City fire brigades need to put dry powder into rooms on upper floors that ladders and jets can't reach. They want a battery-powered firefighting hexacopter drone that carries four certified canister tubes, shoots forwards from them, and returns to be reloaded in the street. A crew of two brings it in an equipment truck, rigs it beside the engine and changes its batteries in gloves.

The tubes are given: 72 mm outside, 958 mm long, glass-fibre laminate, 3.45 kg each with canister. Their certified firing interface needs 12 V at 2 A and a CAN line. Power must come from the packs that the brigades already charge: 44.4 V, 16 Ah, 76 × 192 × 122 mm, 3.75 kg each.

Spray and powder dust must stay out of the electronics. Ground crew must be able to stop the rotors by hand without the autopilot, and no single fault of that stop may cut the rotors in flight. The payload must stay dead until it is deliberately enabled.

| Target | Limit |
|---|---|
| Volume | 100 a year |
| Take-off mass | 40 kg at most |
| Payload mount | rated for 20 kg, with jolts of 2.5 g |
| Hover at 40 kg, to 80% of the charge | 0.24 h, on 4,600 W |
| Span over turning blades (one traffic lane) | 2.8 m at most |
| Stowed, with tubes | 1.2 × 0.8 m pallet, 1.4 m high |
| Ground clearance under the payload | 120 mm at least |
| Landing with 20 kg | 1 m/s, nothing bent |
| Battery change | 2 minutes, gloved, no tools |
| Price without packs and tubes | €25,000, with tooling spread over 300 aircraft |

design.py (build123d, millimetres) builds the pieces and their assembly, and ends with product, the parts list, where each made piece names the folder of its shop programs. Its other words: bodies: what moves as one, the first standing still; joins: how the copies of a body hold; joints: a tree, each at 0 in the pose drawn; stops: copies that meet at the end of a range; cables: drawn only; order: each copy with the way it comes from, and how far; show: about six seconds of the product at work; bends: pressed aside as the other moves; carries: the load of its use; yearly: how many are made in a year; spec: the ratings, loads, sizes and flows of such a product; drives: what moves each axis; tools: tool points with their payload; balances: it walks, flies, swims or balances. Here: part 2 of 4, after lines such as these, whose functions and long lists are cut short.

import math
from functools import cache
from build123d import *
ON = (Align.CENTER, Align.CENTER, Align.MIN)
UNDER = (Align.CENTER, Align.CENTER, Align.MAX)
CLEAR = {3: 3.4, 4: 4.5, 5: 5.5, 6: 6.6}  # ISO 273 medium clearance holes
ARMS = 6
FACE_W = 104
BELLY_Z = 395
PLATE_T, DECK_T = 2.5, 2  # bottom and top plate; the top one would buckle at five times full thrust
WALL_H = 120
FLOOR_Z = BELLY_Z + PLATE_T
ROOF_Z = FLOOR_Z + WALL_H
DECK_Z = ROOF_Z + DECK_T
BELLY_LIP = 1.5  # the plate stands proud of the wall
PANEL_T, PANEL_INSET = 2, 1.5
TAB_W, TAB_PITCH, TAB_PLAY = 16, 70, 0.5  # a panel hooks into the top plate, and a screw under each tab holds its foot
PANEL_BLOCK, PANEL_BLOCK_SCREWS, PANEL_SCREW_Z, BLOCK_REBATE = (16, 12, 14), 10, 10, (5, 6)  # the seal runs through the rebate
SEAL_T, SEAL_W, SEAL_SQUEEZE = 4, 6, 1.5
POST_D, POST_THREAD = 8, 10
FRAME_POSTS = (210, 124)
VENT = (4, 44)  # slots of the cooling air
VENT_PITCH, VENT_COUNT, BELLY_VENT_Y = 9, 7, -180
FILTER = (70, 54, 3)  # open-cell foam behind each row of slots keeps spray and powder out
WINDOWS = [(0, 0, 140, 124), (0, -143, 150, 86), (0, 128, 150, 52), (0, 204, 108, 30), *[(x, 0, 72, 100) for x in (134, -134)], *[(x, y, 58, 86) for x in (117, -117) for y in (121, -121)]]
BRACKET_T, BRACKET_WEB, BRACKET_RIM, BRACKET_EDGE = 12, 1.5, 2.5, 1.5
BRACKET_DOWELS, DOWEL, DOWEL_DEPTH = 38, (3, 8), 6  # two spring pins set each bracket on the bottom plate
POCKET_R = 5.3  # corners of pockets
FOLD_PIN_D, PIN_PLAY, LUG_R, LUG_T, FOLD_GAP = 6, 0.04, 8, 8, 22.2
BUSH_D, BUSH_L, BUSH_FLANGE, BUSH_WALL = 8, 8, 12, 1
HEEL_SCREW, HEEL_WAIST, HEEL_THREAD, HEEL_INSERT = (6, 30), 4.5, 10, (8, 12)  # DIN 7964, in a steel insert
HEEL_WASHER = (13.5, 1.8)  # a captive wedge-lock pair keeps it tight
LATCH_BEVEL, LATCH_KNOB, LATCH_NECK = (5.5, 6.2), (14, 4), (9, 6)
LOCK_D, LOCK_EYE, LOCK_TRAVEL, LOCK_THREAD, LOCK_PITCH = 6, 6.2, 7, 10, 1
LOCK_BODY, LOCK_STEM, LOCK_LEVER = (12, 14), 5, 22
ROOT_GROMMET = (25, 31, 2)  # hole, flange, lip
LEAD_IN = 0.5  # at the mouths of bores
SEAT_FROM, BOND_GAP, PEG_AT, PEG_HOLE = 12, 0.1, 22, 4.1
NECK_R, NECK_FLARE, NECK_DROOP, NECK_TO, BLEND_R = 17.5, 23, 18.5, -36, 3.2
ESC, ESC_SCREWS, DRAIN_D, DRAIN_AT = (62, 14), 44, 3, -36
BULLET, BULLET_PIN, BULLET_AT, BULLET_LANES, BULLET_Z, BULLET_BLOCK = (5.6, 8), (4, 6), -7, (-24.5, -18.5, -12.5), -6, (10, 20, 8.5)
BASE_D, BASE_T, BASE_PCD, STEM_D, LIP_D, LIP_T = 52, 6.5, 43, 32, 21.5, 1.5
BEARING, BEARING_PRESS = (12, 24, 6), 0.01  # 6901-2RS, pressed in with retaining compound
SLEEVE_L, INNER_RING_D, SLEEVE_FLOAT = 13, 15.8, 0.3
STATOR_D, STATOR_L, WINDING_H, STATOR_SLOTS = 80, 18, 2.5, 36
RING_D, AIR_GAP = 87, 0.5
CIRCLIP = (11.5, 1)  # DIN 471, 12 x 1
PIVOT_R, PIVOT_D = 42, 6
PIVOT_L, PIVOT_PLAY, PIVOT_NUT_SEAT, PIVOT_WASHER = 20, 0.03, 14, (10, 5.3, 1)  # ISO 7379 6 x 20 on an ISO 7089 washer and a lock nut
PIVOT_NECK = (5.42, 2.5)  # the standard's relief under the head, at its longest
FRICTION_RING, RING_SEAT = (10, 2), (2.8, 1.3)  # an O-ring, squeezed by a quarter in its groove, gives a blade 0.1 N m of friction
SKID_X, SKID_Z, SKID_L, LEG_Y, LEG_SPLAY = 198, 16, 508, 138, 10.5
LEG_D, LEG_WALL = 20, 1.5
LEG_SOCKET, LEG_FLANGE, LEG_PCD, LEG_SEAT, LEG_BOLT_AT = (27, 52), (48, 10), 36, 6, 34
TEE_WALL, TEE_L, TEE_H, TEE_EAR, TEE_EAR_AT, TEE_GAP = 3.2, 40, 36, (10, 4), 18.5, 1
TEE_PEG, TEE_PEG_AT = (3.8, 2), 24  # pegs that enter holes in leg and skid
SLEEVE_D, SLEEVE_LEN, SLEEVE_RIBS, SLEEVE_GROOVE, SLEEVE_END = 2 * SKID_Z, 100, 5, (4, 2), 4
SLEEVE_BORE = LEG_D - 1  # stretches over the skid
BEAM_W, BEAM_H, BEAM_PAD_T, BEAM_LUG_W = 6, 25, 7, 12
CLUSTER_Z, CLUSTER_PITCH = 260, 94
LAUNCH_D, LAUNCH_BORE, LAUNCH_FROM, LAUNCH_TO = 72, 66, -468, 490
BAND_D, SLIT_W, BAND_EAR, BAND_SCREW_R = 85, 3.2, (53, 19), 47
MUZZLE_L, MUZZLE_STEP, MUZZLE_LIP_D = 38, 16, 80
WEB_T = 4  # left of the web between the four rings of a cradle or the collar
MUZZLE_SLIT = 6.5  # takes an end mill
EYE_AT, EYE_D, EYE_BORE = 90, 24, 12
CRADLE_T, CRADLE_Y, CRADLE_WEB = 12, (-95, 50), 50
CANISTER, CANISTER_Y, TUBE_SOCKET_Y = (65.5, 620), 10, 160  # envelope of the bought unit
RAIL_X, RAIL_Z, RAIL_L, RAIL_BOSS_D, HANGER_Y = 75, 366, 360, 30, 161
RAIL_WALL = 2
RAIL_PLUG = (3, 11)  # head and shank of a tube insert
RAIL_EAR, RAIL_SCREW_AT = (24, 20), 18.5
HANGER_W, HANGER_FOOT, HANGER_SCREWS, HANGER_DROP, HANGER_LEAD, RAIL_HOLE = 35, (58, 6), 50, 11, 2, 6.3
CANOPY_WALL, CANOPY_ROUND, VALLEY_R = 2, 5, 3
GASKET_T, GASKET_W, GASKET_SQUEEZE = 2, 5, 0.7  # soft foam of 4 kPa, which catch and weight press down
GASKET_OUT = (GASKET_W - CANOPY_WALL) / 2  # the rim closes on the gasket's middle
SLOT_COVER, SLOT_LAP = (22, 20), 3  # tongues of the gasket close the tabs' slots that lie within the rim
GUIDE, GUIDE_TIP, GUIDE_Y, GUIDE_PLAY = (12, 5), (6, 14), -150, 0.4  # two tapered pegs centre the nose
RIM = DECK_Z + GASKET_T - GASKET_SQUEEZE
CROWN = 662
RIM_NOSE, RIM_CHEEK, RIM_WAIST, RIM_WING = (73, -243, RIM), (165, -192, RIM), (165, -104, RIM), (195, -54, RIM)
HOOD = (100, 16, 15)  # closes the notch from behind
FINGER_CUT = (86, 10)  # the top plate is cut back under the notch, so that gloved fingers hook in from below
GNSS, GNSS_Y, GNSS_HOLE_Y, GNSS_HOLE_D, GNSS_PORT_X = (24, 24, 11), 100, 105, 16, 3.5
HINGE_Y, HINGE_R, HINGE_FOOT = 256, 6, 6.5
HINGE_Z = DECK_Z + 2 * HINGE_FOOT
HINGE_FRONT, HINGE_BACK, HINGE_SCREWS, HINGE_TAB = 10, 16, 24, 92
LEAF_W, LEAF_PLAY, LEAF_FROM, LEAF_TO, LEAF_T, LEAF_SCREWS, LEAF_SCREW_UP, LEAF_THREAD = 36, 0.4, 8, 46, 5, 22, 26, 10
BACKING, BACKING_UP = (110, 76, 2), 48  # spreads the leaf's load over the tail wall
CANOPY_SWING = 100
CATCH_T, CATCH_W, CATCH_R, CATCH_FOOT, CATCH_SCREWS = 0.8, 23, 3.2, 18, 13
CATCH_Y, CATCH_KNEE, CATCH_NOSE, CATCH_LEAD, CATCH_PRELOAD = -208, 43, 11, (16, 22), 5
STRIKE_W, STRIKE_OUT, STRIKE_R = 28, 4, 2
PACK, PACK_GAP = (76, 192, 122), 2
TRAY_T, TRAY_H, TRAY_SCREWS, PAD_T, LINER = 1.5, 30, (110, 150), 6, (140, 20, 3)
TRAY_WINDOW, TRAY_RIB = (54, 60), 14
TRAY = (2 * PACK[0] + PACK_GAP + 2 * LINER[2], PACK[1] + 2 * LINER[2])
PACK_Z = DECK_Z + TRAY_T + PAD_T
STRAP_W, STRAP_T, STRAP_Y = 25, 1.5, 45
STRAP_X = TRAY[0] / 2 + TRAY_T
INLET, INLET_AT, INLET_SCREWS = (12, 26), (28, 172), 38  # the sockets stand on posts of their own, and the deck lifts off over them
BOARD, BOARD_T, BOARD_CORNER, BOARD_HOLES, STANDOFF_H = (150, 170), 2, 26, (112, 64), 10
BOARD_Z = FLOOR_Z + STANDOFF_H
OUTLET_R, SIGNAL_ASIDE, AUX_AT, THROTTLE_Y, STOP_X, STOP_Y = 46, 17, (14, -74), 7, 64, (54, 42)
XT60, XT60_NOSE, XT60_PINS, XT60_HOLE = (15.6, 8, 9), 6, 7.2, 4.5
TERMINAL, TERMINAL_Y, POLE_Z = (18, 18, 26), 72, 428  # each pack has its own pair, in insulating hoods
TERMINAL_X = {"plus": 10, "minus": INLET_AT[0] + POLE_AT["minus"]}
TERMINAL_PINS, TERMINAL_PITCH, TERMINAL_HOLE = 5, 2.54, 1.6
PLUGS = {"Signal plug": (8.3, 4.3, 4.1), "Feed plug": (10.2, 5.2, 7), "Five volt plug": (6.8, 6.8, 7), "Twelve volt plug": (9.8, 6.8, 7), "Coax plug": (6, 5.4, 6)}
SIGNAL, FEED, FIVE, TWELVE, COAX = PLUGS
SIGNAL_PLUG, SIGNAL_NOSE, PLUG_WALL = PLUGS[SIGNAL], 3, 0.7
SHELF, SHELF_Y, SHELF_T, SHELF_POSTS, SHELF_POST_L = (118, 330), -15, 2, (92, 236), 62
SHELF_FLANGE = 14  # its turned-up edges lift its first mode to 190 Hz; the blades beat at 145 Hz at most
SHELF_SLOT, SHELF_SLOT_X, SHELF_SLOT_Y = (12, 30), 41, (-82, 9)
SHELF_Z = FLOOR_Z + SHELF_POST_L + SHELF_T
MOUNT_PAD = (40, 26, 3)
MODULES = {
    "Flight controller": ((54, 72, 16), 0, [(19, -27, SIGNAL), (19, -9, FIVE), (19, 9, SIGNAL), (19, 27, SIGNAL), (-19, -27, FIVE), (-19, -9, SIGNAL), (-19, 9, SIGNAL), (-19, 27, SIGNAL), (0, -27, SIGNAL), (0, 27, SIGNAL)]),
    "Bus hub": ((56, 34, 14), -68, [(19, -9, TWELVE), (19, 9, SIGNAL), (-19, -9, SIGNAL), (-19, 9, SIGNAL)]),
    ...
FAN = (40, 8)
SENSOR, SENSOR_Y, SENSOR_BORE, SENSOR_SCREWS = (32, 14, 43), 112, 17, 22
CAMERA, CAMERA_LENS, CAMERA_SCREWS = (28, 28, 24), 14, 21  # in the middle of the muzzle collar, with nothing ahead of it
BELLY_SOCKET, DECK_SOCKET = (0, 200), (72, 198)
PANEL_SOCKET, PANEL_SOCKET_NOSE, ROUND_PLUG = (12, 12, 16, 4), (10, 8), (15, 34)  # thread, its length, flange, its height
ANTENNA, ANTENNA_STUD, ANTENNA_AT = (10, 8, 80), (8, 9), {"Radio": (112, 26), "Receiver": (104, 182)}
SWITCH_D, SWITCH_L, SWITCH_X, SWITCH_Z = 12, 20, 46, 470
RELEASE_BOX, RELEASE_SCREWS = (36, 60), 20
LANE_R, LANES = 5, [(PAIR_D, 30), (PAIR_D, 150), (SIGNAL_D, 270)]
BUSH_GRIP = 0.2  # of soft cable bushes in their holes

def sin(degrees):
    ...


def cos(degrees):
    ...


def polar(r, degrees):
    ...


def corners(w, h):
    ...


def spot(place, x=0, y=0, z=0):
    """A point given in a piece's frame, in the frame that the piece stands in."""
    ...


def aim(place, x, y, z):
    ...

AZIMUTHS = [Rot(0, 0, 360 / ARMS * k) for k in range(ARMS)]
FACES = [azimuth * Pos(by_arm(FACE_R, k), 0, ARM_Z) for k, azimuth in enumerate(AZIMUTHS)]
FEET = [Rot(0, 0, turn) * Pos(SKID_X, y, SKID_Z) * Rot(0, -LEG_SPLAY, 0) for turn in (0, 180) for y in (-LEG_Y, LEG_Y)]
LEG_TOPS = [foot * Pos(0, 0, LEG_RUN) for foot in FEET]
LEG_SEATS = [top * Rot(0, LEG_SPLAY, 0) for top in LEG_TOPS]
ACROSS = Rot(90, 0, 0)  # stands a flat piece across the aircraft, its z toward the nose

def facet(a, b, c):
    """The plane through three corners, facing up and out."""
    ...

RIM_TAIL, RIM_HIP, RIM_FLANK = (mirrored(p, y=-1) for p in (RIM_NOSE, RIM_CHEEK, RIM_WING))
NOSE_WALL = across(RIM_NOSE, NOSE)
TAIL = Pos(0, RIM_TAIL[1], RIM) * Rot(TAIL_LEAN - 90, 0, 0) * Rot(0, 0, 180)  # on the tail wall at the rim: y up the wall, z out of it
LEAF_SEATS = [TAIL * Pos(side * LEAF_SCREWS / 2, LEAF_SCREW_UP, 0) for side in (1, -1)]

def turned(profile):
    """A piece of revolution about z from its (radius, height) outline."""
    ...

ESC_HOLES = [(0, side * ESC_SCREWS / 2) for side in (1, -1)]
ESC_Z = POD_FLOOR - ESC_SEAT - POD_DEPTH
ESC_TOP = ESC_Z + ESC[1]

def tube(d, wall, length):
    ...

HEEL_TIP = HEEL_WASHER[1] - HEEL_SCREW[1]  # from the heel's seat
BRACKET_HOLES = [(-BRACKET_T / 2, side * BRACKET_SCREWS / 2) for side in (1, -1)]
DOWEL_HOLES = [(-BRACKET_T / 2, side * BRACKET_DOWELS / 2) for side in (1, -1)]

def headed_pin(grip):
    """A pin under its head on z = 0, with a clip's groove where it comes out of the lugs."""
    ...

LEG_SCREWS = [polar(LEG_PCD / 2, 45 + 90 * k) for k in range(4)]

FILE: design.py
def make_leg_socket():
    seat = Rot(0, LEG_SPLAY, 0)
    with BuildPart() as socket:
        Cylinder(LEG_SOCKET[0] / 2, LEG_SOCKET[1], align=UNDER)
        Cylinder(LEG_FLANGE[0] / 2, 2 * LEG_FLANGE[1])
        split(bisect_by=Plane(seat), keep=Keep.BOTTOM)
        with Locations(Pos(0, 0, -LEG_SOCKET[1]) * Rot(180, 0, 0)):
            CounterSinkHole((LEG_D + BOND_GAP) / 2, LEG_D / 2 + 0.55, LEG_SOCKET[1] - LEG_SEAT, 90)
            Hole(LEG_D / 2 - 2, 2 * LEG_SOCKET[1])
        with Locations(*[seat * Pos(x, y) for x, y in LEG_SCREWS]):
            Hole(4 / 2, 1.5 * LEG_FLANGE[1])
        with Locations((0, 0, -LEG_BOLT_AT)):
            Cylinder(PEG_HOLE / 2, 2 * LEG_SOCKET[0], rotation=(90, 0, 0), mode=Mode.SUBTRACT)
    return socket.part


BEAM_X = spot(LEG_TOPS[0]).X
BEAM_PAD_HOLES = [(side * BEAM_X + x, y) for side in (1, -1) for x, y in LEG_SCREWS]
BEAM_LUGS = [(side * RAIL_X + way * HANGER_SCREWS / 2, HANGER_Y - LEG_Y) for side in (1, -1) for way in (1, -1)]


def make_leg_beam():
    with BuildPart() as beam:
        with BuildSketch() as foot:
            SlotCenterToCenter(2 * BEAM_X, BEAM_W)
            with GridLocations(2 * BEAM_X, 0, 2, 1):
                Circle(LEG_FLANGE[0] / 2)
            for x, y in BEAM_LUGS:
                with Locations((x, y)):
                    Circle(BEAM_LUG_W / 2)
                    Rectangle(BEAM_LUG_W, y, align=(Align.CENTER, Align.MAX))
            fillet(inside_corners(foot.sketch_local), BLEND_R)
        extrude(amount=BEAM_PAD_T)
        with BuildSketch():
            SlotCenterToCenter(2 * BEAM_X + LEG_PCD, BEAM_W)
        extrude(amount=BEAM_H)
        for d, places in ((CLEAR[4], BEAM_PAD_HOLES), (4, BEAM_LUGS)):
            with Locations(*places):
                Hole(d / 2)
    return beam.part


TEE_EARS = [(side * TEE_EAR_AT, TEE_EAR_AT) for side in (1, -1)]


def tee_bores(r, length=TEE_L, height=TEE_H):
    with BuildPart() as bores:
        Cylinder(r, length, rotation=(0, 90, 0))
        Cylinder(r, height, rotation=(-90, 0, 0), align=ON)
    return bores.part


def make_tee_half():
    """The skid lies along x, the leg along y."""
    with BuildPart() as tee:
        add(tee_bores(LEG_D / 2 + TEE_WALL))
        with BuildSketch():
            with Locations(*TEE_EARS):
                Circle(TEE_EAR[0] / 2)
            Polygon((TEE_L / 2 - 1, LEG_D / 2), (LEG_D / 2, TEE_H - 4), (-LEG_D / 2, TEE_H - 4), (1 - TEE_L / 2, LEG_D / 2), align=None)
            make_hull()
        extrude(amount=TEE_GAP / 2 + TEE_EAR[1], taper=2)
        split(bisect_by=Plane.XY.offset(TEE_GAP / 2), keep=Keep.TOP)
        add(tee_bores(LEG_D / 2), mode=Mode.SUBTRACT)
        with Locations(*[(0, y, LEG_D / 2 - TEE_PEG[1]) for y in (0, TEE_PEG_AT)]):
            Cylinder(TEE_PEG[0] / 2, TEE_PEG[1] + 1, align=ON)
        with Locations(*TEE_EARS):
            Hole(CLEAR[3] / 2)
    return tee.part


def make_skid_sleeve():
    rib, (width, depth) = SLEEVE_LEN / SLEEVE_RIBS, SLEEVE_GROOVE
    with BuildPart() as sleeve:
        with BuildSketch(Plane.XZ) as section:
            Rectangle(SLEEVE_D / 2, SLEEVE_LEN, align=(Align.MIN, Align.MIN))
            with Locations(*[(SLEEVE_D / 2, rib * k) for k in range(1, SLEEVE_RIBS)]):
                Rectangle(2 * depth, width, mode=Mode.SUBTRACT)
            fillet(section.vertices().group_by(Axis.X)[-1], 0.75 * depth)
            Rectangle(SLEEVE_BORE / 2, SLEEVE_LEN - SLEEVE_END, align=(Align.MIN, Align.MIN), mode=Mode.SUBTRACT)
        revolve(axis=Axis.Z)
    return sleeve.part


# ---------------------------------------------------------------- tube cluster

BORES = corners(CLUSTER_PITCH, CLUSTER_PITCH)
MUZZLE_EARS = [Pos(x, y) * Rot(0, 0, math.degrees(math.atan2(y, x))) for x, y in BORES]
CRADLE_EARS = [Pos(x, y) * Rot(0, 0, math.degrees(math.atan2(min(y, 0), x))) for x, y in BORES]
RAIL_EYES = [Pos(side * RAIL_X, RAIL_Z - CLUSTER_Z) * Rot(0, 0, 90) for side in (1, -1)]


def bands(d, ears):
    """Four rings round a web, with the ears of their pinch screws."""
    with BuildSketch() as outline:
        with Locations(*BORES):
            Circle(d / 2)
        Rectangle(CLUSTER_PITCH, CLUSTER_PITCH)
        for ear in ears:
            with Locations(ear):
                Rectangle(*BAND_EAR, align=(Align.MIN, Align.CENTER))
    return outline.sketch


def web_pocket():
    """The star between the four rings, as far as a cutter reaches."""
    with BuildSketch() as star:
        Rectangle(CLUSTER_PITCH, CLUSTER_PITCH)
        with Locations(*BORES):
            Circle(BAND_D / 2, mode=Mode.SUBTRACT)
        offset(amount=-POCKET_R, kind=Kind.INTERSECTION)
        offset(amount=POCKET_R)
    return star.sketch


def slit_bores(d, places, reach, slit=SLIT_W):
    with BuildSketch() as bores:
        with Locations(*places):
            Circle(d / 2)
            Rectangle(reach + 1, slit, align=(Align.MIN, Align.CENTER))
    return bores.sketch


def pinch_holes(seats, width, size, tapped):
    """Holes across slits; each seat is where a screw's head bears."""
    with BuildPart() as holes:
        with Locations(*seats):
            Cylinder(CLEAR[size] / 2, width / 2, align=UNDER)
            Cylinder((size if tapped else CLEAR[size]) / 2, width, align=UNDER)
    return holes.part


def pinch_seat(ear, at, width, z, side=1):
    return ear * Pos(at, side * width / 2, z) * Rot(-90 * side, 0, 0)


MUZZLE_BAND = MUZZLE_L - MUZZLE_STEP
MUZZLE_SEATS = [pinch_seat(ear, BAND_SCREW_R, BAND_EAR[1], MUZZLE_BAND / 2) for ear in MUZZLE_EARS]
CRADLE_SEATS = [pinch_seat(ear, BAND_SCREW_R, BAND_EAR[1], CRADLE_T / 2, 1 if x > 0 else -1) for ear, (x, y) in zip(CRADLE_EARS, BORES)]
RAIL_SEATS = [pinch_seat(eye, RAIL_SCREW_AT, RAIL_EAR[1], CRADLE_T / 2, side) for eye, side in zip(RAIL_EYES, (-1, 1))]
RELEASE_HOLES = [(0, side * RELEASE_SCREWS / 2) for side in (1, -1)]
LIGHTENING = [polar(CRADLE_WEB / 2 + 2, 90 * k) for k in range(4)]


def inside_corners(sketch):
    face = sketch.faces()[0]
    around = lambda v: sum(face.is_inside((v.X + x, v.Y + y, 0)) for x, y in (polar(0.2, 5 + 30 * k) for k in range(12)))
    return [v for v in face.outer_wire().vertices() if around(v) > 6]


def lead_ins(d, places, z):
    """The chamfers at the mouths of bores in a face that looks up at height z."""
    with BuildPart() as cones:
        with Locations(*[(x, y, z) for x, y in places]):
            Cone(d / 2 - LEAD_IN, d / 2 + LEAD_IN, 2 * LEAD_IN, align=UNDER)
    return cones.part


CAMERA_HOLES = [(side * CAMERA_SCREWS / 2, 0) for side in (1, -1)]
RAIL_BORES = [(side * RAIL_X, RAIL_Z - CLUSTER_Z) for side in (1, -1)]


def make_muzzle_collar():
    with BuildPart() as collar:
        with BuildSketch() as band:
            add(bands(BAND_D, MUZZLE_EARS))
            with PolarLocations(EYE_AT, 4):
                Circle(EYE_D / 2)
                Rectangle(EYE_AT / 2, EYE_D, align=(Align.MAX, Align.CENTER))
                Circle(EYE_BORE / 2, mode=Mode.SUBTRACT)
            fillet(inside_corners(band.sketch_local), BLEND_R)
        extrude(amount=MUZZLE_BAND)
        with Locations(*BORES):
            Cylinder(MUZZLE_LIP_D / 2, MUZZLE_L, align=ON)
        extrude(slit_bores(LAUNCH_D + 0.1, MUZZLE_EARS, BAND_EAR[0], MUZZLE_SLIT), amount=MUZZLE_L, mode=Mode.SUBTRACT)
        extrude(web_pocket(), amount=MUZZLE_BAND - WEB_T, mode=Mode.SUBTRACT)
        add(mirror(lead_ins(LAUNCH_D + 0.1, BORES, 0), about=Plane.XY, mode=Mode.PRIVATE), mode=Mode.SUBTRACT)
        Hole(CAMERA_LENS / 2 + 0.25)
        with Locations(*CAMERA_HOLES):
            Hole(CLEAR[3] / 2)
        add(pinch_holes(MUZZLE_SEATS, BAND_EAR[1], 4, False), mode=Mode.SUBTRACT)
    return collar.part


def make_cradle():
    with BuildPart() as cradle:
        with BuildSketch() as outline:
            add(bands(BAND_D, CRADLE_EARS))
            with Locations(*RAIL_EYES):
                Rectangle(RAIL_EAR[0], RAIL_EAR[1], align=(Align.MIN, Align.CENTER))
                Circle(RAIL_BOSS_D / 2)
                Rectangle(RAIL_Z - CLUSTER_Z - CLUSTER_PITCH / 2, RAIL_EAR[1], align=(Align.MAX, Align.CENTER))
            fillet(inside_corners(outline.sketch_local), BLEND_R)
            with Locations(*LIGHTENING):
                Circle(EYE_BORE / 2, mode=Mode.SUBTRACT)
            with Locations(*RELEASE_HOLES):
                Circle(CLEAR[4] / 2, mode=Mode.SUBTRACT)
            add(slit_bores(LAUNCH_D + 0.1, CRADLE_EARS, BAND_EAR[0]), mode=Mode.SUBTRACT)
            add(slit_bores(LEG_D + 0.1, RAIL_EYES, RAIL_EAR[0]), mode=Mode.SUBTRACT)
        extrude(amount=CRADLE_T)
        extrude(Pos(0, 0, WEB_T) * web_pocket(), amount=CRADLE_T, mode=Mode.SUBTRACT)
        for d, places in ((LAUNCH_D, BORES), (LEG_D, RAIL_BORES)):
            add(lead_ins(d + 0.1, places, CRADLE_T), mode=Mode.SUBTRACT)
        add(pinch_holes(CRADLE_SEATS, BAND_EAR[1], 4, True), mode=Mode.SUBTRACT)
        add(pinch_holes(RAIL_SEATS, RAIL_EAR[1], 6, True), mode=Mode.SUBTRACT)
    return cradle.part


HANGER_H = BELLY_Z - RAIL_Z
HANGER_SEAT = Pos(HANGER_W / 2, 0, CRADLE_T / 2) * Rot(0, 90, 0)
HANGER_HOLES = [Pos(side * HANGER_SCREWS / 2, HANGER_H - HANGER_FOOT[1], CRADLE_T / 2) * Rot(90, 0, 0) for side in (1, -1)]


def make_rail_hanger():
    gap = LEG_D + 0.2
    with BuildPart() as hanger:
        with BuildSketch() as outline:
            with Locations((0, HANGER_H)):
                Rectangle(HANGER_W, HANGER_H + HANGER_DROP, align=(Align.CENTER, Align.MAX))
                Rectangle(*HANGER_FOOT, align=(Align.CENTER, Align.MAX))
            fillet(inside_corners(outline.sketch_local), BLEND_R)
            Circle(gap / 2, mode=Mode.SUBTRACT)
            Rectangle(gap, 2 * HANGER_DROP, align=(Align.CENTER, Align.MAX), mode=Mode.SUBTRACT)
            chamfer(outline.vertices().group_by(Axis.Y)[0], HANGER_LEAD)
        extrude(amount=CRADLE_T)
        add(pinch_holes([HANGER_SEAT], HANGER_W, 6, True), mode=Mode.SUBTRACT)
        with Locations(*HANGER_HOLES):
            Hole(CLEAR[4] / 2, HANGER_FOOT[1] + 1)
    return hanger.part


def make_rail():
    with BuildPart() as rail:
        add(tube(LEG_D, RAIL_WALL, RAIL_L))
        with Locations((0, 0, RAIL_L / 2 - HANGER_Y), (0, 0, RAIL_L / 2 + HANGER_Y)):
            Cylinder(RAIL_HOLE / 2, 2 * LEG_D, rotation=(0, 90, 0), mode=Mode.SUBTRACT)
    return rail.part


# ---------------------------------------------------------------- centre frame


def plan(point):
    return (point.X, point.Y)


def wall_gap(k):
    """Place and width of the panel between bracket k and the next (x along it, y up, z out), then those of its seal."""
    a, b = spot(FACES[k], 0, FACE_W / 2), spot(FACES[(k + 1) % ARMS], 0, -FACE_W / 2)
    way, depth = (b - a).normalized(), PANEL_INSET + PANEL_T
    flanks = [way.get_angle(aim(FACES[j % ARMS], 0, 1, 0)) for j in (k, k + 1)]  # they close in behind the panel
    wall = Pos(*plan((a + b) / 2), FLOOR_Z) * Rot(0, 0, math.degrees(math.atan2(way.Y, way.X))) * ACROSS
    found = []
    for back, squeeze, play in ((depth, 0, TAB_PLAY), (depth + SEAL_T, SEAL_SQUEEZE, 0)):
        trims = [(back * sin(flank) - squeeze) / cos(flank) + play for flank in flanks]
        found += [wall * Pos((trims[0] - trims[1]) / 2, 0, -back), round((b - a).length - sum(trims), 1)]
    return found


PANELS, PANEL_WIDTHS, SEALS, SEAL_WIDTHS = zip(*(wall_gap(k) for k in range(ARMS)))
TAIL_PANEL, NOSE_PANEL, SIDE_PANELS = 1, 4, (0, 2, 3, 5)
TABS = [panel * Pos(side * TAB_PITCH / 2, 0, 0) for panel in PANELS for side in (1, -1)]  # on the panel's back, at its foot
PANEL_BLOCKS = [tab * Rot(-90, 0, 0) for tab in TABS]
BLOCK_HOLES = [(side * PANEL_BLOCK_SCREWS / 2, (PANEL_BLOCK[1] + BLOCK_REBATE[0]) / 2) for side in (1, -1)]
PANEL_BLOCK_SPOTS = [plan(spot(block, x, y)) for block in PANEL_BLOCKS for x, y in BLOCK_HOLES]
TAB_SLOTS = [tab * Pos(0, 0, PANEL_T / 2) for tab in TABS]
BRACKET_SCREW_SPOTS = [plan(spot(face, x, y)) for face in FACES for x, y in BRACKET_HOLES]
LEG_SCREW_SPOTS = [plan(spot(seat, x, y)) for seat in LEG_SEATS for x, y in LEG_SCREWS]
HANGERS = [Pos(x, y, RAIL_Z) * Rot(0, 0, 0 if x > 0 else 180) * ACROSS * Pos(0, 0, -CRADLE_T / 2) for x, y in corners(2 * RAIL_X, 2 * HANGER_Y)]
HANGER_SCREW_SPOTS = [plan(spot(hanger * hole)) for hanger in HANGERS for hole in HANGER_HOLES]
DOWEL_SPOTS = [plan(spot(face, x, y)) for face in FACES for x, y in DOWEL_HOLES]
SHELF_POST_SPOTS = corners(*SHELF_POSTS)
SENSOR_SPOTS = [(side * SENSOR_SCREWS / 2, SENSOR_Y) for side in (1, -1)]
ANTENNA_SPOTS = [(side * x, y) for x, y in ANTENNA_AT.values() for side in (1, -1)]
GUIDE_SPOTS = [(side * (RIM_CHEEK[0] - CANOPY_WALL - GUIDE_PLAY - GUIDE[0] / 2), GUIDE_Y) for side in (1, -1)]
INLET_SPOTS = [(side * INLET_AT[0], INLET_AT[1]) for side in (1, -1)]
INLET_SCREW_SPOTS = [(x + side * INLET_SCREWS / 2, y) for x, y in INLET_SPOTS for side in (1, -1)]
HINGE_SCREW_SPOTS = [(side * HINGE_SCREWS / 2, HINGE_Y + (HINGE_BACK - HINGE_FRONT) / 2) for side in (1, -1)]
CATCH_SCREW_SPOTS = [(side * CATCH_SCREWS / 2, CATCH_Y + CATCH_FOOT - 6) for side in (1, -1)]
HINGE_W = LEAF_W + LEAF_PLAY + 2 * LUG_T


def round_holes(*patterns):
    with BuildSketch() as holes:
        for d, spots in patterns:
            with Locations(*spots):
                Circle(d / 2)
    return holes.sketch


def frame_holes():
    """What both plates have: the screws of brackets and posts."""
    return round_holes((CLEAR[5], BRACKET_SCREW_SPOTS), (CLEAR[4], corners(*FRAME_POSTS)))


def slots(size, places):
    """A slot at each place, its length along the place's own x."""
    with BuildSketch() as holes:
        for place in places:
            heading = aim(place, 1, 0, 0)
            with Locations(plan(spot(place))):
                Rectangle(*size, rotation=math.degrees(math.atan2(heading.Y, heading.X)))
    return holes.sketch


def vents():
    with BuildSketch() as row:
        with GridLocations(VENT_PITCH, 0, VENT_COUNT, 1):
            SlotOverall(VENT[1], VENT[0], rotation=90)
    return row.sketch


def make_bottom_plate():
    with BuildPart() as plate:
        with BuildSketch():
            Polygon(*[plan(spot(face, 0, side * FACE_W / 2)) for face in FACES for side in (-1, 1)], align=None)
            offset(amount=BELLY_LIP)
            add(frame_holes(), mode=Mode.SUBTRACT)
            with Locations((0, BELLY_VENT_Y)):
                add(vents(), mode=Mode.SUBTRACT)
            add(round_holes((CLEAR[4], HANGER_SCREW_SPOTS + LEG_SCREW_SPOTS + SHELF_POST_SPOTS + INLET_SCREW_SPOTS), (CLEAR[3], corners(*BOARD_HOLES) + SENSOR_SPOTS + PANEL_BLOCK_SPOTS)), mode=Mode.SUBTRACT)
            add(round_holes((DOWEL[0] + 0.2, DOWEL_SPOTS), (PANEL_SOCKET[0] + 0.2, [BELLY_SOCKET]), (ANTENNA_STUD[0] + 0.2, ANTENNA_SPOTS)), mode=Mode.SUBTRACT)
        extrude(amount=PLATE_T)
    return plate.part


def rim_outline(left_half):
    return [p[:2] for p in left_half] + [(-p[0], p[1]) for p in reversed(left_half)]


def make_top_plate():
    with BuildPart() as plate:
        with BuildSketch() as outline:
            Polygon(*rim_outline([RIM_NOSE, RIM_CHEEK, RIM_WING, RIM_FLANK, RIM_HIP, RIM_TAIL]), align=None)
            offset(amount=GASKET_OUT, kind=Kind.INTERSECTION)
            with Locations((0, RIM_NOSE[1])):
                Rectangle(FINGER_CUT[0], 2 * FINGER_CUT[1], mode=Mode.SUBTRACT)
            Rectangle(HINGE_TAB, HINGE_Y + HINGE_BACK, align=(Align.CENTER, Align.MIN))
            fillet(outline.vertices(), CANOPY_ROUND / 2)
            add(frame_holes(), mode=Mode.SUBTRACT)
            add(slots((TAB_W + TAB_PLAY, PANEL_T + TAB_PLAY), TAB_SLOTS), mode=Mode.SUBTRACT)
            for x, y, width, length in WINDOWS:
                with Locations((x, y)):
                    RectangleRounded(width, length, 12, mode=Mode.SUBTRACT)
            with GridLocations(2 * (STRAP_X + STRAP_T), 2 * STRAP_Y, 2, 2):
                SlotOverall(STRAP_W + 4 * STRAP_T, 2 * STRAP_T, rotation=90, mode=Mode.SUBTRACT)
            with Locations((0, INLET_AT[1])):
                RectangleRounded(2 * INLET_AT[0] + INLET_SCREWS + 10, INLET[0] + 1, 3, mode=Mode.SUBTRACT)
            add(round_holes((CLEAR[4], corners(*TRAY_SCREWS) + HINGE_SCREW_SPOTS + GUIDE_SPOTS), (CLEAR[3], CATCH_SCREW_SPOTS), (PANEL_SOCKET[0] + 0.2, [DECK_SOCKET])), mode=Mode.SUBTRACT)
        extrude(amount=DECK_T)
    return plate.part


def panel(k):
    with BuildPart() as piece:
        with BuildSketch():
            Rectangle(PANEL_WIDTHS[k], WALL_H - TAB_PLAY, align=(Align.CENTER, Align.MIN))
            with GridLocations(TAB_PITCH, 0, 2, 1):
                Rectangle(TAB_W, WALL_H + DECK_T, align=(Align.CENTER, Align.MIN))
                with Locations((0, PANEL_SCREW_Z)):
                    Circle(CLEAR[3] / 2, mode=Mode.SUBTRACT)
        extrude(amount=PANEL_T)
    return piece.part


def make_panel_block():
    with BuildPart() as block:  # the panel lies on y = 0
        Box(*PANEL_BLOCK, align=(Align.CENTER, Align.MIN, Align.MIN))
        Box(PANEL_BLOCK[0], *BLOCK_REBATE, align=(Align.CENTER, Align.MIN, Align.MIN), mode=Mode.SUBTRACT)
        with Locations(*BLOCK_HOLES):
            Hole(3 / 2)
        with Locations(Pos(0, 0, PANEL_SCREW_Z) * ACROSS):
            Hole(3 / 2)
    return block.part


def seal(k):
    with BuildPart() as frame:
        with BuildSketch():
            with Locations((0, WALL_H / 2)):
                Rectangle(SEAL_WIDTHS[k], WALL_H + 2 * SEAL_SQUEEZE)
                Rectangle(SEAL_WIDTHS[k] - 2 * SEAL_W, WALL_H + 2 * (SEAL_SQUEEZE - SEAL_W), mode=Mode.SUBTRACT)
        extrude(amount=SEAL_T)
    return frame.part


def make_side_seal():
    return seal(SIDE_PANELS[0])


def make_end_seal():
    return seal(NOSE_PANEL)


def make_side_panel():
    return panel(SIDE_PANELS[0])


def make_nose_panel():
    return panel(NOSE_PANEL)


SWITCH_SPOTS = [(side * SWITCH_X, SWITCH_Z - FLOOR_Z) for side in (1, -1)]


def make_tail_panel():
    with BuildPart() as piece:
        add(panel(TAIL_PANEL))
        with BuildSketch():
            with Locations((0, SWITCH_Z - FLOOR_Z)):
                add(vents())
            add(round_holes((SWITCH_D + 0.2, SWITCH_SPOTS)))
        extrude(amount=PANEL_T, mode=Mode.SUBTRACT)
    return piece.part


def post(length):
    with BuildPart() as piece:
        Cylinder(POST_D / 2, length, align=ON)
        chamfer(piece.edges().filter_by(GeomType.CIRCLE), 0.3)
        with Locations(Pos(0, 0, length), Rot(180, 0, 0)):
            Hole(4 / 2, POST_THREAD)
    return piece.part


def make_frame_post():
    return post(WALL_H)


def make_shelf_post():
    return post(SHELF_POST_L)


def shelf_holes():
    with BuildSketch() as holes:
        with Locations(*[(side * SHELF_SLOT_X, y) for side in (1, -1) for y in SHELF_SLOT_Y]):
            SlotOverall(SHELF_SLOT[1], SHELF_SLOT[0], rotation=90)
        add(round_holes((CLEAR[4], SHELF_POST_SPOTS)))
    return holes.sketch


def make_avionics_shelf():
    half = (SHELF[0] - SHELF_T) / 2
    with BuildPart() as shelf:
        with BuildSketch(Plane.XZ.offset(-SHELF_Y)):
            with BuildLine():
                FilletPolyline((-half, SHELF_FLANGE), (-half, SHELF_T / 2), (half, SHELF_T / 2), (half, SHELF_FLANGE), radius=1.5 * SHELF_T)
            trace(line_width=SHELF_T)
        extrude(amount=SHELF[1] / 2, both=True)
        extrude(shelf_holes(), amount=SHELF_T, mode=Mode.SUBTRACT)
    return shelf.part


def make_vent_filter():
    with BuildPart() as pad:
        with BuildSketch():
            RectangleRounded(*FILTER[:2], 3)
        extrude(amount=FILTER[2])
    return pad.part


def make_damping_pad():
    with BuildPart() as pad:
        with BuildSketch():
            RectangleRounded(*MOUNT_PAD[:2], 3)
        extrude(amount=MOUNT_PAD[2])
    return pad.part


# On the power board, from its underside
OUTLETS = [azimuth * Pos(OUTLET_R, 0, BOARD_T) * Rot(0, 0, 90) for azimuth in AZIMUTHS] + [Pos(side * AUX_AT[0], AUX_AT[1], BOARD_T) for side in (1, -1)]
THROTTLES = [Rot(0, 0, turn) * Pos(0, -THROTTLE_Y, BOARD_T) for turn in (180, 0)]  # from the flight controller, three motors each
STOPS = [Pos(STOP_X, y, BOARD_T) for y in STOP_Y]  # from the stop button, and its state to the flight controller
SIGNALS = [azimuth * Pos(OUTLET_R, SIGNAL_ASIDE, BOARD_T) for azimuth in AZIMUTHS] + THROTTLES + STOPS
TERMINALS = [Pos(side * x, TERMINAL_Y, BOARD_T) for side in (1, -1) for x in TERMINAL_X.values()]


def make_power_board():
    with BuildPart() as board:
        with BuildSketch() as outline:
            Rectangle(*BOARD)
            chamfer(outline.vertices(), BOARD_CORNER)
            add(round_holes((3.2, corners(*BOARD_HOLES)), (XT60_HOLE, [plan(spot(outlet, side * XT60_PINS / 2)) for outlet in OUTLETS for side in (1, -1)])), mode=Mode.SUBTRACT)
            with Locations(*[plan(spot(terminal)) for terminal in TERMINALS]):
                with GridLocations(TERMINAL_PITCH, TERMINAL_PITCH, TERMINAL_PINS, TERMINAL_PINS):
                    Circle(TERMINAL_HOLE / 2, mode=Mode.SUBTRACT)
        extrude(amount=BOARD_T)
    return board.part


# ---------------------------------------------------------------- battery bay, hinge and catch


def tray_holes():
    with BuildSketch() as holes:
        with GridLocations(TRAY_WINDOW[0] + TRAY_RIB, TRAY_WINDOW[1] + TRAY_RIB, 2, 2):
            RectangleRounded(*TRAY_WINDOW, 8)
        add(round_holes((CLEAR[4], corners(*TRAY_SCREWS))))
    return holes.sketch


def make_battery_tray():
    flat = [size - 2 * TRAY_T for size in TRAY]  # the floor between the bends, whose inner radius is one thickness
    with BuildPart() as tray:
        for plane, width, length in ((Plane.XZ, TRAY[0], flat[1]), (Plane.YZ, TRAY[1], flat[0])):
            with BuildSketch(plane):
                with BuildLine():
                    half = (width + TRAY_T) / 2
                    FilletPolyline((-half, TRAY_H), (-half, TRAY_T / 2), (half, TRAY_T / 2), (half, TRAY_H), radius=1.5 * TRAY_T)
                trace(line_width=TRAY_T)
            extrude(amount=length / 2, both=True)
        extrude(tray_holes(), amount=TRAY_T, mode=Mode.SUBTRACT)
    return tray.part


def make_battery_pad():
    with BuildPart() as pad:
        with BuildSketch():
            RectangleRounded(TRAY[0] - 3 * TRAY_T, TRAY[1] - 3 * TRAY_T, 3)
            add(round_holes((10, corners(*TRAY_SCREWS))), mode=Mode.SUBTRACT)
        extrude(amount=PAD_T)
    return pad.part


def make_tray_liner():
    with BuildPart() as liner:
        with BuildSketch():
            RectangleRounded(*LINER[:2], 3)
        extrude(amount=LINER[2])
    return liner.part

HOOD_Y = RIM_NOSE[1] + HOOD[1]
NOSE_INSIDE = facet(*((x, y, z - DECK_Z) for x, y, z in NOSE_WALL)).offset(-CANOPY_WALL)


def make_notch_hood():
    """Its lower edge carries the canopy's rim round behind the finger notch."""
    with BuildPart() as hood:
        for inset, mode in ((0, Mode.ADD), (CANOPY_WALL, Mode.SUBTRACT)):
            with Locations((0, HOOD_Y - inset, RIM - DECK_Z)):
                Box(HOOD[0] - 2 * inset, HOOD[1], HOOD[2] - inset, align=(Align.CENTER, Align.MAX, Align.MIN), mode=mode)
        split(bisect_by=NOSE_INSIDE, keep=Keep.BOTTOM)
    return hood.part


def make_canopy_gasket():
    x, y = HOOD[0] / 2 - CANOPY_WALL, HOOD_Y - CANOPY_WALL
    rim = rim_outline([(x, y), (x, RIM_NOSE[1]), RIM_NOSE, RIM_CHEEK, RIM_WAIST, RIM_WING, RIM_FLANK, RIM_HIP, RIM_TAIL])
    with BuildSketch() as covers:
        Polygon(*rim, align=None)
        add(slots(SLOT_COVER, [tab * Pos(0, 0, SLOT_COVER[1] / 2 - SLOT_LAP) for tab in TABS]), mode=Mode.INTERSECT)
    with BuildPart() as gasket:
        with BuildSketch() as outline:
            Polygon(*rim, align=None)
            offset(amount=GASKET_OUT, kind=Kind.INTERSECTION)
            offset(amount=-GASKET_W, kind=Kind.INTERSECTION, mode=Mode.SUBTRACT)
            fillet(outline.vertices(), CANOPY_ROUND / 2)
            add(covers.sketch)
            add(round_holes((GUIDE[0] + GUIDE_PLAY, GUIDE_SPOTS)), mode=Mode.SUBTRACT)
        extrude(amount=GASKET_T)
    return gasket.part


GUIDE_OUTLINE = [(GUIDE_TIP[0] / 2, GUIDE_TIP[1]), (GUIDE[0] / 2, GUIDE[1]), (GUIDE[0] / 2, 0)]


def make_nose_guide():
    with BuildPart() as guide:
        add(turned([(0, GUIDE_TIP[1]), *GUIDE_OUTLINE, (0, 0)]))
        with Locations(Rot(180, 0, 0)):
            Hole(4 / 2, POST_THREAD)
    return guide.part


HINGE = Pos(0, HINGE_Y, HINGE_Z)


def make_hinge_base():
    with BuildPart() as base:
        with Locations((0, -HINGE_FRONT, -2 * HINGE_FOOT)):
            Box(HINGE_W, HINGE_FRONT + HINGE_BACK, HINGE_FOOT, align=(Align.CENTER, Align.MIN, Align.MIN))
        for side in (1, -1):
            with BuildSketch(Plane.YZ.offset(side * HINGE_W / 2)):
                Circle(HINGE_R)
                Rectangle(2 * HINGE_R, HINGE_FOOT, align=(Align.CENTER, Align.MAX))
                Circle(FOLD_PIN_D / 2, mode=Mode.SUBTRACT)
            extrude(amount=-side * LUG_T)
        with Locations(*[(x, y - HINGE_Y) for x, y in HINGE_SCREW_SPOTS]):
            Hole(4 / 2)
    return base.part


def make_hinge_leaf():
    wall = HINGE.inverse() * TAIL
    shut = Rot(CANOPY_SWING, 0, 0)  # its back lies on the base's foot when the canopy is open
    points = [spot(wall, 0, LEAF_FROM), spot(wall, 0, LEAF_TO), spot(wall, 0, LEAF_TO, LEAF_T), spot(shut, 0, HINGE_BACK - 2, -HINGE_FOOT), spot(shut, 0, 0, -HINGE_FOOT), spot(shut, 0, -HINGE_R / 2, 1 - HINGE_R)]
    with BuildPart() as leaf:
        with BuildSketch(Plane.YZ) as profile:
            Polygon(*[(p.Y, p.Z) for p in reversed(points)], (0, 0), (0, -HINGE_R / 2), align=None)
            Circle(HINGE_R)
            fillet([v for v in profile.vertices() if v.Y < 0 and v.X < 0 and abs(math.hypot(v.X, v.Y) - HINGE_R) < 0.01], HINGE_R - 0.5)
            Circle(FOLD_PIN_D / 2 + 0.05, mode=Mode.SUBTRACT)
        extrude(amount=LEAF_W / 2, both=True)
        with Locations(*[HINGE.inverse() * seat for seat in LEAF_SEATS]):
            Cylinder(4 / 2, LEAF_THREAD, align=ON, mode=Mode.SUBTRACT)
    return leaf.part


def make_hinge_backing():
    with BuildPart() as plate:
        with BuildSketch():
            with Locations((0, BACKING_UP)):
                RectangleRounded(*BACKING[:2], 12)
            add(round_holes((CLEAR[4], [(side * LEAF_SCREWS / 2, LEAF_SCREW_UP) for side in (1, -1)])), mode=Mode.SUBTRACT)
        extrude(amount=BACKING[2])
    return plate.part


HINGE_GRIP = HINGE_W + 0.1


def make_hinge_pin():
    return headed_pin(HINGE_GRIP)


# The catch's centre line from its foot to its lead-in, over the deck
CATCH_LINE = [(CATCH_Y + CATCH_FOOT, CATCH_T / 2), (CATCH_Y, CATCH_T / 2), (CATCH_Y, CATCH_KNEE), (CATCH_Y - CATCH_NOSE, CATCH_KNEE + CATCH_NOSE), (CATCH_Y - CATCH_NOSE + CATCH_LEAD[0], CATCH_KNEE + CATCH_NOSE + CATCH_LEAD[1])]


def make_catch_spring():
    with BuildPart() as catch:
        with BuildSketch(Plane.YZ):
            with BuildLine():
                FilletPolyline(*CATCH_LINE, radius=CATCH_R + CATCH_T / 2)
            trace(line_width=CATCH_T)
        extrude(amount=CATCH_W / 2, both=True)
        with Locations(*CATCH_SCREW_SPOTS):
            Hole(CLEAR[3] / 2)
    return catch.part


def make_strike():
    """A 90 degree ridge on the inside of the nose wall; the catch bears on its upper flank."""
    apex = (CATCH_Y - STRIKE_OUT, CATCH_KNEE + STRIKE_OUT - CATCH_T / 2 / cos(45))
    with BuildPart() as strike:
        with BuildSketch(Plane.YZ) as profile:
            Polygon(apex, (apex[0] - STRIKE_W, apex[1] + STRIKE_W), (apex[0] - STRIKE_W, apex[1] - STRIKE_W), align=None)
            fillet(profile.vertices().sort_by(Axis.X)[-1], STRIKE_R)
            with Locations(apex):
                Rectangle(2 * STRIKE_W, 2 * (CATCH_NOSE - 1), mode=Mode.INTERSECT)
        extrude(amount=STRIKE_W / 2, both=True)
        split(bisect_by=NOSE_INSIDE, keep=Keep.BOTTOM)
    return strike.part


# ---------------------------------------------------------------- bought parts

HEADS = {"ISO4762": {3: (5.5, 3, 2.5), 4: (7, 4, 3), 6: (10, 6, 5)}, "ISO7380": {3: (5.7, 1.65, 2), 4: (7.6, 2.2, 2.5), 5: (9.5, 2.75, 3)}}
LOCK_NUTS = {3: (5.5, 2.4, 4), 4: (7, 3.2, 5), 5: (8, 4.7, 6.2)}  # ISO 10511: across flats, hexagon, height


def make_screw(standard, d, length):
    head, height, key = HEADS[standard][d]
    with BuildPart() as screw:
        Cylinder(head / 2, height, align=ON)
        if standard == "ISO7380":
            chamfer(screw.edges().sort_by(Axis.Z)[-1], 0.7 * height)
        Cylinder(d / 2, length, align=UNDER)
        with BuildSketch(Plane.XY.offset(height)):
            RegularPolygon(key / 2, 6, major_radius=False)
        extrude(amount=-0.55 * height, mode=Mode.SUBTRACT)
    return screw.part


def hexagon(flats, height, bore):
    with BuildPart() as piece:
        with BuildSketch():
            RegularPolygon(flats / 2, 6, major_radius=False)
            Circle(bore / 2, mode=Mode.SUBTRACT)
        extrude(amount=height)
    return piece.part


def make_lock_nut(d):
    flats, hexagon_h, height = LOCK_NUTS[d]
    with BuildPart() as nut:
        add(hexagon(flats, hexagon_h, d))
        add(ring(0.93 * flats, d, height))
    return nut.part


def ring(outside, bore, height):
    return tube(outside, (outside - bore) / 2, height)


def make_cap_screw():
    return turned([(0, -9.5), (1.45, -8), (1.45, 0), (2.8, 0), (2.8, 1.2), (1.6, 2.2), (0, 2.2)])


def make_pivot_screw():
    r, neck, grip = (PIVOT_D - PIVOT_PLAY) / 2, PIVOT_NECK[0] / 2, PIVOT_L
    shoulder = [(r, 0), (r, grip - PIVOT_NECK[1]), (neck, grip - PIVOT_NECK[1]), (neck, grip)]
    with BuildPart() as screw:  # ISO 7379, its shoulder's end on z = 0
        add(turned([(0, -9.5), (2.5, -9.5), (2.5, -2.4), (2, -2.4), (2, 0), *shoulder, (5, grip), (5, grip + 4), (4.5, grip + 4.5), (0, grip + 4.5)]))
        with BuildSketch(Plane.XY.offset(grip + 4.5)):
            RegularPolygon(1.5, 6, major_radius=False)
        extrude(amount=-2.4, mode=Mode.SUBTRACT)
    return screw.part


def make_heel_screw():
    (d, length), (washer, thick) = HEEL_SCREW, HEEL_WASHER
    with BuildPart() as screw:  # its pair of washers is drawn as one with the head
        with Locations((0, 0, thick)):
            add(make_screw("ISO4762", d, length))
        with Locations((0, 0, HEEL_TIP + HEEL_THREAD)):
            add(ring(d + 1, HEEL_WAIST, length - HEEL_THREAD), mode=Mode.SUBTRACT)
        Cylinder(washer / 2, thick, align=ON)
    return screw.part


def open_ring(outside, groove, height, mouth):
    """A retaining clip or spring pin, open toward -x."""
    with BuildPart() as clip:
        add(ring(outside, groove, height))
        Box(outside, mouth, 2 * height, align=(Align.MAX, Align.CENTER, Align.CENTER), mode=Mode.SUBTRACT)
    return clip.part


def make_shaft_circlip():
    inner, lug, across = CIRCLIP[0] / 2, (3.4, 3.3), 3.35
    with BuildPart() as clip:
        with BuildSketch():
            with Locations((0, 0.36)):
                Circle(inner + 1.44)
            with Locations((-across, -0.6 * inner), (across, -0.6 * inner)):
                Rectangle(lug[0], inner + lug[1], align=(Align.CENTER, Align.MAX))
            Circle(inner + lug[1], mode=Mode.INTERSECT)
            Circle(inner, mode=Mode.SUBTRACT)
            Rectangle(2 * across - lug[0], 3 * inner, align=(Align.CENTER, Align.MAX), mode=Mode.SUBTRACT)
            with Locations((-across, -6.5), (across, -6.5)):  # for the pliers
                Circle(0.85, mode=Mode.SUBTRACT)
        extrude(amount=CIRCLIP[1])
    return clip.part


def make_fold_bush():
    return turned([(FOLD_PIN_D / 2, BUSH_WALL), (BUSH_FLANGE / 2, BUSH_WALL), (BUSH_FLANGE / 2, 0), (BUSH_D / 2, 0), (BUSH_D / 2, BUSH_WALL - BUSH_L), (FOLD_PIN_D / 2, BUSH_WALL - BUSH_L)])


def make_lock_body():
    with BuildPart() as body:  # seats on the lug at z = 0; its spring is left out
        add(hexagon(*LOCK_BODY, LOCK_D + 0.05))
        with Locations((0, 0, -LUG_T)):
            add(ring(LOCK_THREAD, LOCK_D + 0.05, LUG_T))
    return body.part


def make_lock_pin():
    knee = LOCK_BODY[1] + LOCK_STEM
    with BuildPart() as pin:
        with Locations((0, 0, knee + LOCK_STEM / 2 + 1)):
            Cylinder(LOCK_D / 2, knee + LOCK_STEM / 2 + 1 + LUG_T + LOCK_TRAVEL, align=UNDER)
        chamfer(pin.edges().filter_by(GeomType.CIRCLE), LEAD_IN)
        with Locations((0, 0, knee)):  # the lever that a finger hooks behind
            Cylinder(LOCK_STEM / 2, LOCK_LEVER, rotation=(0, 90, 0), align=ON)
    return pin.part


def make_latch_pin():
    tip, r = -LUG_T - LOCK_TRAVEL, LOCK_D / 2
    with BuildPart() as pin:
        with Locations((0, 0, tip)):
            Cylinder(r, LOCK_BODY[1] - tip, align=ON)
        for (d, length), z in ((LATCH_NECK, LOCK_BODY[1]), (LATCH_KNOB, LOCK_BODY[1] + LATCH_NECK[1])):
            with Locations((0, 0, z)):
                Cylinder(d / 2, length, align=ON)
        chamfer(pin.edges().sort_by(Axis.Z)[-1], 2 * LEAD_IN)
        with BuildSketch(Plane.XZ):  # the bevel faces the closing heel, and the round back takes the load
            Polygon((r - LATCH_BEVEL[0], tip), (r, tip), (r, tip + LATCH_BEVEL[1]), align=None)
        extrude(amount=r, both=True, mode=Mode.SUBTRACT)
    return pin.part


def make_friction_ring():
    with BuildPart() as o_ring:
        Torus(sum(FRICTION_RING) / 2, FRICTION_RING[1] / 2)
    return o_ring.part


def make_root_grommet():
    """In the bracket's web from z = 0 down; it is slit to each hole, and closes on the three leads."""
    hole, flange, lip = ROOT_GROMMET
    with BuildPart() as grommet:
        add(turned([(0, lip), (flange / 2, lip), (flange / 2, 0), (hole / 2, 0), (hole / 2, -BRACKET_WEB), (flange / 2, -BRACKET_WEB), (flange / 2, -BRACKET_WEB - lip), (0, -BRACKET_WEB - lip)]))
        for d, angle in LANES:
            with Locations(polar(LANE_R, angle + 90)):
                Hole(d / 2)
    return grommet.part


def make_cable_bush(hole, bore, length):
    r = (hole + BUSH_GRIP) / 2
    return turned([(bore / 2, length), (bore / 2, -1), (hole / 2 + 1, -1), (hole / 2 + 1, 0), (r, 0), (r, length)])


BULLETS = [Pos(BULLET_AT, y, BULLET_Z) * Rot(0, 90, 0) for y in BULLET_LANES]


def make_speed_controller():
    with BuildPart() as controller:
        with Locations((0, 0, ESC_Z)):
            Cylinder(ESC[0] / 2, ESC[1], align=ON)
        with Locations((BULLET_AT, BULLET_LANES[1], ESC_TOP)):
            Box(*BULLET_BLOCK, align=(Align.MAX, Align.CENTER, Align.MIN))
        with Locations(*BULLETS):
            Hole(BULLET_PIN[0] / 2, BULLET_PIN[1])
        with Locations(*[(x, y, ESC_Z) for x, y in ESC_HOLES]):
            Cylinder(3 / 2, 6, align=ON, mode=Mode.SUBTRACT)
    return controller.part


def make_phase_plug():
    with BuildPart() as bullet:
        Cylinder(BULLET[0] / 2, BULLET[1], align=ON)
        Cylinder(BULLET_PIN[0] / 2 + PLUG_GRIP, BULLET_PIN[1], align=UNDER)
    return bullet.part


def make_panel_socket():
    """Its flange lies on the plate at z = 0, on a sealing ring."""
    (d, length, flange, height), (nose, depth) = PANEL_SOCKET, PANEL_SOCKET_NOSE
    return turned([(0, -length), (d / 2, -length), (d / 2, 0), (flange / 2, 0), (flange / 2, height), (nose / 2, height), (nose / 2, height - depth), (0, height - depth)])


def make_round_plug():  # its key and coupling nut are drawn as a plain nose
    (d, length), r, depth = ROUND_PLUG, PANEL_SOCKET_NOSE[0] / 2 + PLUG_GRIP, PANEL_SOCKET_NOSE[1]
    return turned([(0, -depth), (r, -depth), (r, 0), (d / 2, 0), (d / 2, 0.7 * length), (d / 3, length), (0, length)])


def make_antenna():
    (foot, tip, length), (stud, reach) = ANTENNA, ANTENNA_STUD
    return turned([(0, -reach), (stud / 2, -reach), (stud / 2, 0), (foot / 2 + 1, 0), (foot / 2 + 1, 4), (foot / 2, 4), (tip / 2, length - 2), (tip / 2 - 2, length), (0, length)])


def make_rail_plug():  # its ribs are drawn as a plain shank
    (head, shank), r, bore = RAIL_PLUG, LEG_D / 2, LEG_D / 2 - RAIL_WALL
    return turned([(0, head), (r - 1, head), (r, head - 1), (r, 0), (bore + 0.02, 0), (bore + 0.02, 1 - shank), (bore - 1, -shank), (bore - 2, -shank), (bore - 2, 0), (0, 0)])


def make_bearing_outer():
    r, seal, inner, h = BEARING[1] / 2, LIP_D / 2 - 0.5, INNER_RING_D / 2 + 0.3, BEARING[2]
    return turned([(r, 0), (r, h), (seal, h), (seal, h - 0.3), (inner, h - 0.3), (inner, 0.3), (seal, 0.3), (seal, 0)])


def make_stator():
    coil = (10, 4.2, STATOR_L + 2 * WINDING_H)
    with BuildPart() as stator:
        add(ring(STATOR_D, STEM_D + 0.05, STATOR_L))
        with PolarLocations(STATOR_D / 2, STATOR_SLOTS, start_angle=180 / STATOR_SLOTS):  # slots, which the air passes
            Box(26, 1.2, 2 * STATOR_L, mode=Mode.SUBTRACT)
        with Locations((0, 0, STATOR_L / 2)):
            with PolarLocations(STATOR_D / 2 - 7, STATOR_SLOTS):
                Box(coil[0], coil[1] - 1, coil[2])
    return stator.part


def make_magnet_ring():
    with BuildPart() as magnets:
        add(ring(RING_D - 0.05, STATOR_D + 2 * AIR_GAP, STATOR_L))
        with PolarLocations(STATOR_D / 2 + AIR_GAP, 40):  # gaps between the poles
            Box(3.4, 1.2, 2 * STATOR_L, mode=Mode.SUBTRACT)
    return magnets.part


def case(size, radius):
    with BuildPart() as body:
        with BuildSketch():
            RectangleRounded(size[0], size[1], radius)
        extrude(amount=size[2])
    return body.part


def keyed(width, depth, height, wall):
    """A connector's prism, wall inside the given outline; two corners are cut off as its key."""
    with BuildPart() as body:
        with BuildSketch() as outline:
            Rectangle(width - 2 * wall, depth - 2 * wall)
            chamfer(outline.vertices().group_by(Axis.X)[0], (depth - 2 * wall) / 4)
        extrude(amount=height)
    return body.part


def socket(size, nose, wall):
    with BuildPart() as body:
        add(keyed(*size, 0))
        with Locations((0, 0, size[2] - nose)):
            add(keyed(size[0], size[1], nose, wall), mode=Mode.SUBTRACT)
    return body.part


PLUG_GRIP = 0.015  # contacts, shrouds and latches are drawn as one keyed prism


def plug(size, nose, wall):
    """Its nose goes down from z = 0."""
    with BuildPart() as body:
        add(keyed(*size, 0))
        with Locations((0, 0, -nose)):
            add(keyed(size[0], size[1], nose, wall - PLUG_GRIP))
    return body.part


INLET_UP, INLET_DOWN, INLET_FLANGE, INLET_NOSE, BATTERY_PLUG_H = 10, 14, 2.5, 12, 22


def make_battery_socket():
    with BuildPart() as body:
        add(case((INLET_SCREWS + 8, INLET[0], INLET_FLANGE), 3))
        with Locations((0, 0, -INLET_DOWN)):
            add(keyed(INLET[1], INLET[0], INLET_DOWN + INLET_UP, 0))
        with Locations((0, 0, INLET_UP - INLET_NOSE)):
            add(keyed(INLET[1], INLET[0], INLET_NOSE, 1.5), mode=Mode.SUBTRACT)
        with GridLocations(INLET_SCREWS, 0, 2, 1):
            Hole(CLEAR[4] / 2)
    return body.part


def port_holes(kind, places):
    with BuildPart() as holes:
        with Locations(*[place * Pos(0, 0, -SIGNAL_NOSE) for place in places]):
            add(keyed(*PLUGS[kind][:2], SIGNAL_NOSE, PLUG_WALL))
    return holes.part


GNSS_PORTS = [Pos(side * GNSS_PORT_X, GNSS_HOLE_Y - GNSS_Y) * Rot(180, 0, 90) for side in (-1, 1)]  # in its underside


def make_gnss_receiver():
    with BuildPart() as receiver:
        add(case(GNSS, 2))
        add(port_holes(SIGNAL, GNSS_PORTS), mode=Mode.SUBTRACT)
    return receiver.part


def make_module(name):
    size, _, ports = MODULES[name]
    with BuildPart() as module:
        add(case(size, 3))
        for x, y, kind in ports:
            add(port_holes(kind, [Pos(x, y, size[2])]), mode=Mode.SUBTRACT)
        if name == "Radio":
            with Locations((0, 6, size[2])):
                add(case((FAN[0], FAN[0], FAN[1]), 3))
                add(ring(FAN[0] - 3, FAN[0] / 2, FAN[1]), mode=Mode.SUBTRACT)
                for turn in (45, -45):
                    Box(FAN[0], 2.5, FAN[1], rotation=(0, 0, turn), align=ON)
    return module.part


def make_current_sensor():
    with BuildPart() as sensor:
        add(case(SENSOR, 2))
        with Locations((0, 0, POLE_Z - FLOOR_Z)):
            Cylinder(SENSOR_BORE / 2, 2 * SENSOR[1], rotation=(90, 0, 0), mode=Mode.SUBTRACT)
        with GridLocations(SENSOR_SCREWS, 0, 2, 1):
            Cylinder(3 / 2, 6, align=ON, mode=Mode.SUBTRACT)
    return sensor.part


def make_camera():
    with BuildPart() as camera:  # looks along z
        add(case(CAMERA, 3))
        Cylinder(CAMERA_LENS / 2, CAMERA[2] + WEB_T, align=ON)
        with Locations(*[(x, y, CAMERA[2]) for x, y in CAMERA_HOLES]):
            Hole(3 / 2, 6)
        add(port_holes(SIGNAL, [Rot(180, 0, 0)]), mode=Mode.SUBTRACT)
    return camera.part


def make_switch(keyed_one):
    with BuildPart() as switch:
        Cylinder(SWITCH_D / 2, SWITCH_L, align=UNDER)
        Cylinder(SWITCH_D / 2 + 1.5, 2, align=ON)
        if keyed_one:
            Box(1.2, 6, 8, mode=Mode.SUBTRACT)
        else:
            Cylinder(SWITCH_D / 2 - 1.5, 3.5, align=ON)
    return switch.part


def make_battery_strap():
    top, half = PACK_Z + PACK[2], PACK[0] + PACK_GAP / 2
    with BuildPart() as strap:
        with BuildSketch(Plane.XZ):
            Polygon(*rim_outline([(STRAP_X, ROOF_Z), (STRAP_X, DECK_Z + TRAY_H), (half, top)]), align=None)
            inside = Face(Wire.make_polygon(rim_outline([(STRAP_X, ROOF_Z), (STRAP_X, DECK_Z + TRAY_H), (half, top)])))
            offset(amount=STRAP_T)
            add(inside, mode=Mode.SUBTRACT)
        extrude(amount=STRAP_W / 2, both=True)
    return strap.part


def make_battery_pack():
    with BuildPart() as pack:
        add(case(PACK, 5))
    return pack.part


TUBE_SOCKET = (10, 6)


def make_launch_tube():
    """Along z from its tail, with the lead's socket toward -x."""
    with BuildPart() as launch:
        add(ring(LAUNCH_D, LAUNCH_BORE, LAUNCH_TO - LAUNCH_FROM))
        chamfer(launch.edges().filter_by(GeomType.CIRCLE), LEAD_IN)
        with Locations((1 - LAUNCH_D / 2, 0, LAUNCH_TO - TUBE_SOCKET_Y)):
            Box(TUBE_SOCKET[1] + 1, TUBE_SOCKET[0], 2 * TUBE_SOCKET[0], align=(Align.MAX, Align.CENTER, Align.CENTER))
    return launch.part


def make_canister():
    with BuildPart() as canister:
        Cylinder(CANISTER[0] / 2, CANISTER[1])
        fillet(canister.edges().sort_by(Axis.Z)[-1], CANISTER[0] / 3)
        with Locations((0, 0, CANISTER[1] / 3), (0, 0, -CANISTER[1] / 3)):  # the bands that grip in its tube
            Cylinder(LAUNCH_BORE / 2, 20)
    return canister.part


def make_release_box():
    with BuildPart() as box:
        add(case((RELEASE_BOX[0], RELEASE_BOX[0], RELEASE_BOX[1]), 6))
        with Locations(*RELEASE_HOLES):
            Cylinder(4 / 2, 11, align=ON, mode=Mode.SUBTRACT)
    return box.part


# ---------------------------------------------------------------- where each copy stands

FLIP = Rot(180, 0, 0)
TO_LEFT, TO_RIGHT = Rot(-90, 0, 0), Rot(90, 0, 0)  # z along +y and -y of a frame
CORNER_ARMS = [k for k in range(ARMS) if k % 3]
BOARD_TOP = BOARD_Z + BOARD_T
CRADLES = [Pos(0, y - CRADLE_T / 2, CLUSTER_Z) * Rot(0, 0, 180) * ACROSS for y in CRADLE_Y]  # their lead-ins face the tail
MUZZLE = Pos(0, LAUNCH_FROM + MUZZLE_L, CLUSTER_Z) * ACROSS
LAUNCH_TUBES = [Pos(x, LAUNCH_TO, CLUSTER_Z + z) * ACROSS * Rot(0, 0, math.degrees(math.atan2(z, x))) for x, z in BORES]
TEES = [foot * Rot(0, 0, turn) * ACROSS for foot in FEET for turn in (90, -90)]
LEG_BOLTS = [top * Rot(0, 0, turn) * Pos(0, 0, -LEG_BOLT_AT) for top, turn in zip(LEG_TOPS, 2 * (180, 0))]  # nuts inboard
INLETS = [Pos(x, y, ROOF_Z) * Rot(0, 0, 0 if x > 0 else 180) for x, y in INLET_SPOTS]  # both keys, and so both plus poles, lie inboard
ON_BOARD = Pos(0, 0, BOARD_Z)
MODULE_Z = SHELF_Z + MOUNT_PAD[2]
CAMERA_AT = MUZZLE * Pos(0, 0, MUZZLE_BAND - WEB_T - CAMERA[2])
GNSS_AT = Pos(0, GNSS_Y, CROWN)
PANEL_SOCKETS = [Pos(*BELLY_SOCKET, BELLY_Z) * FLIP, Pos(*DECK_SOCKET, DECK_Z)]
ANTENNAS = [Pos(x, y, BELLY_Z) * FLIP for x, y in ANTENNA_SPOTS]
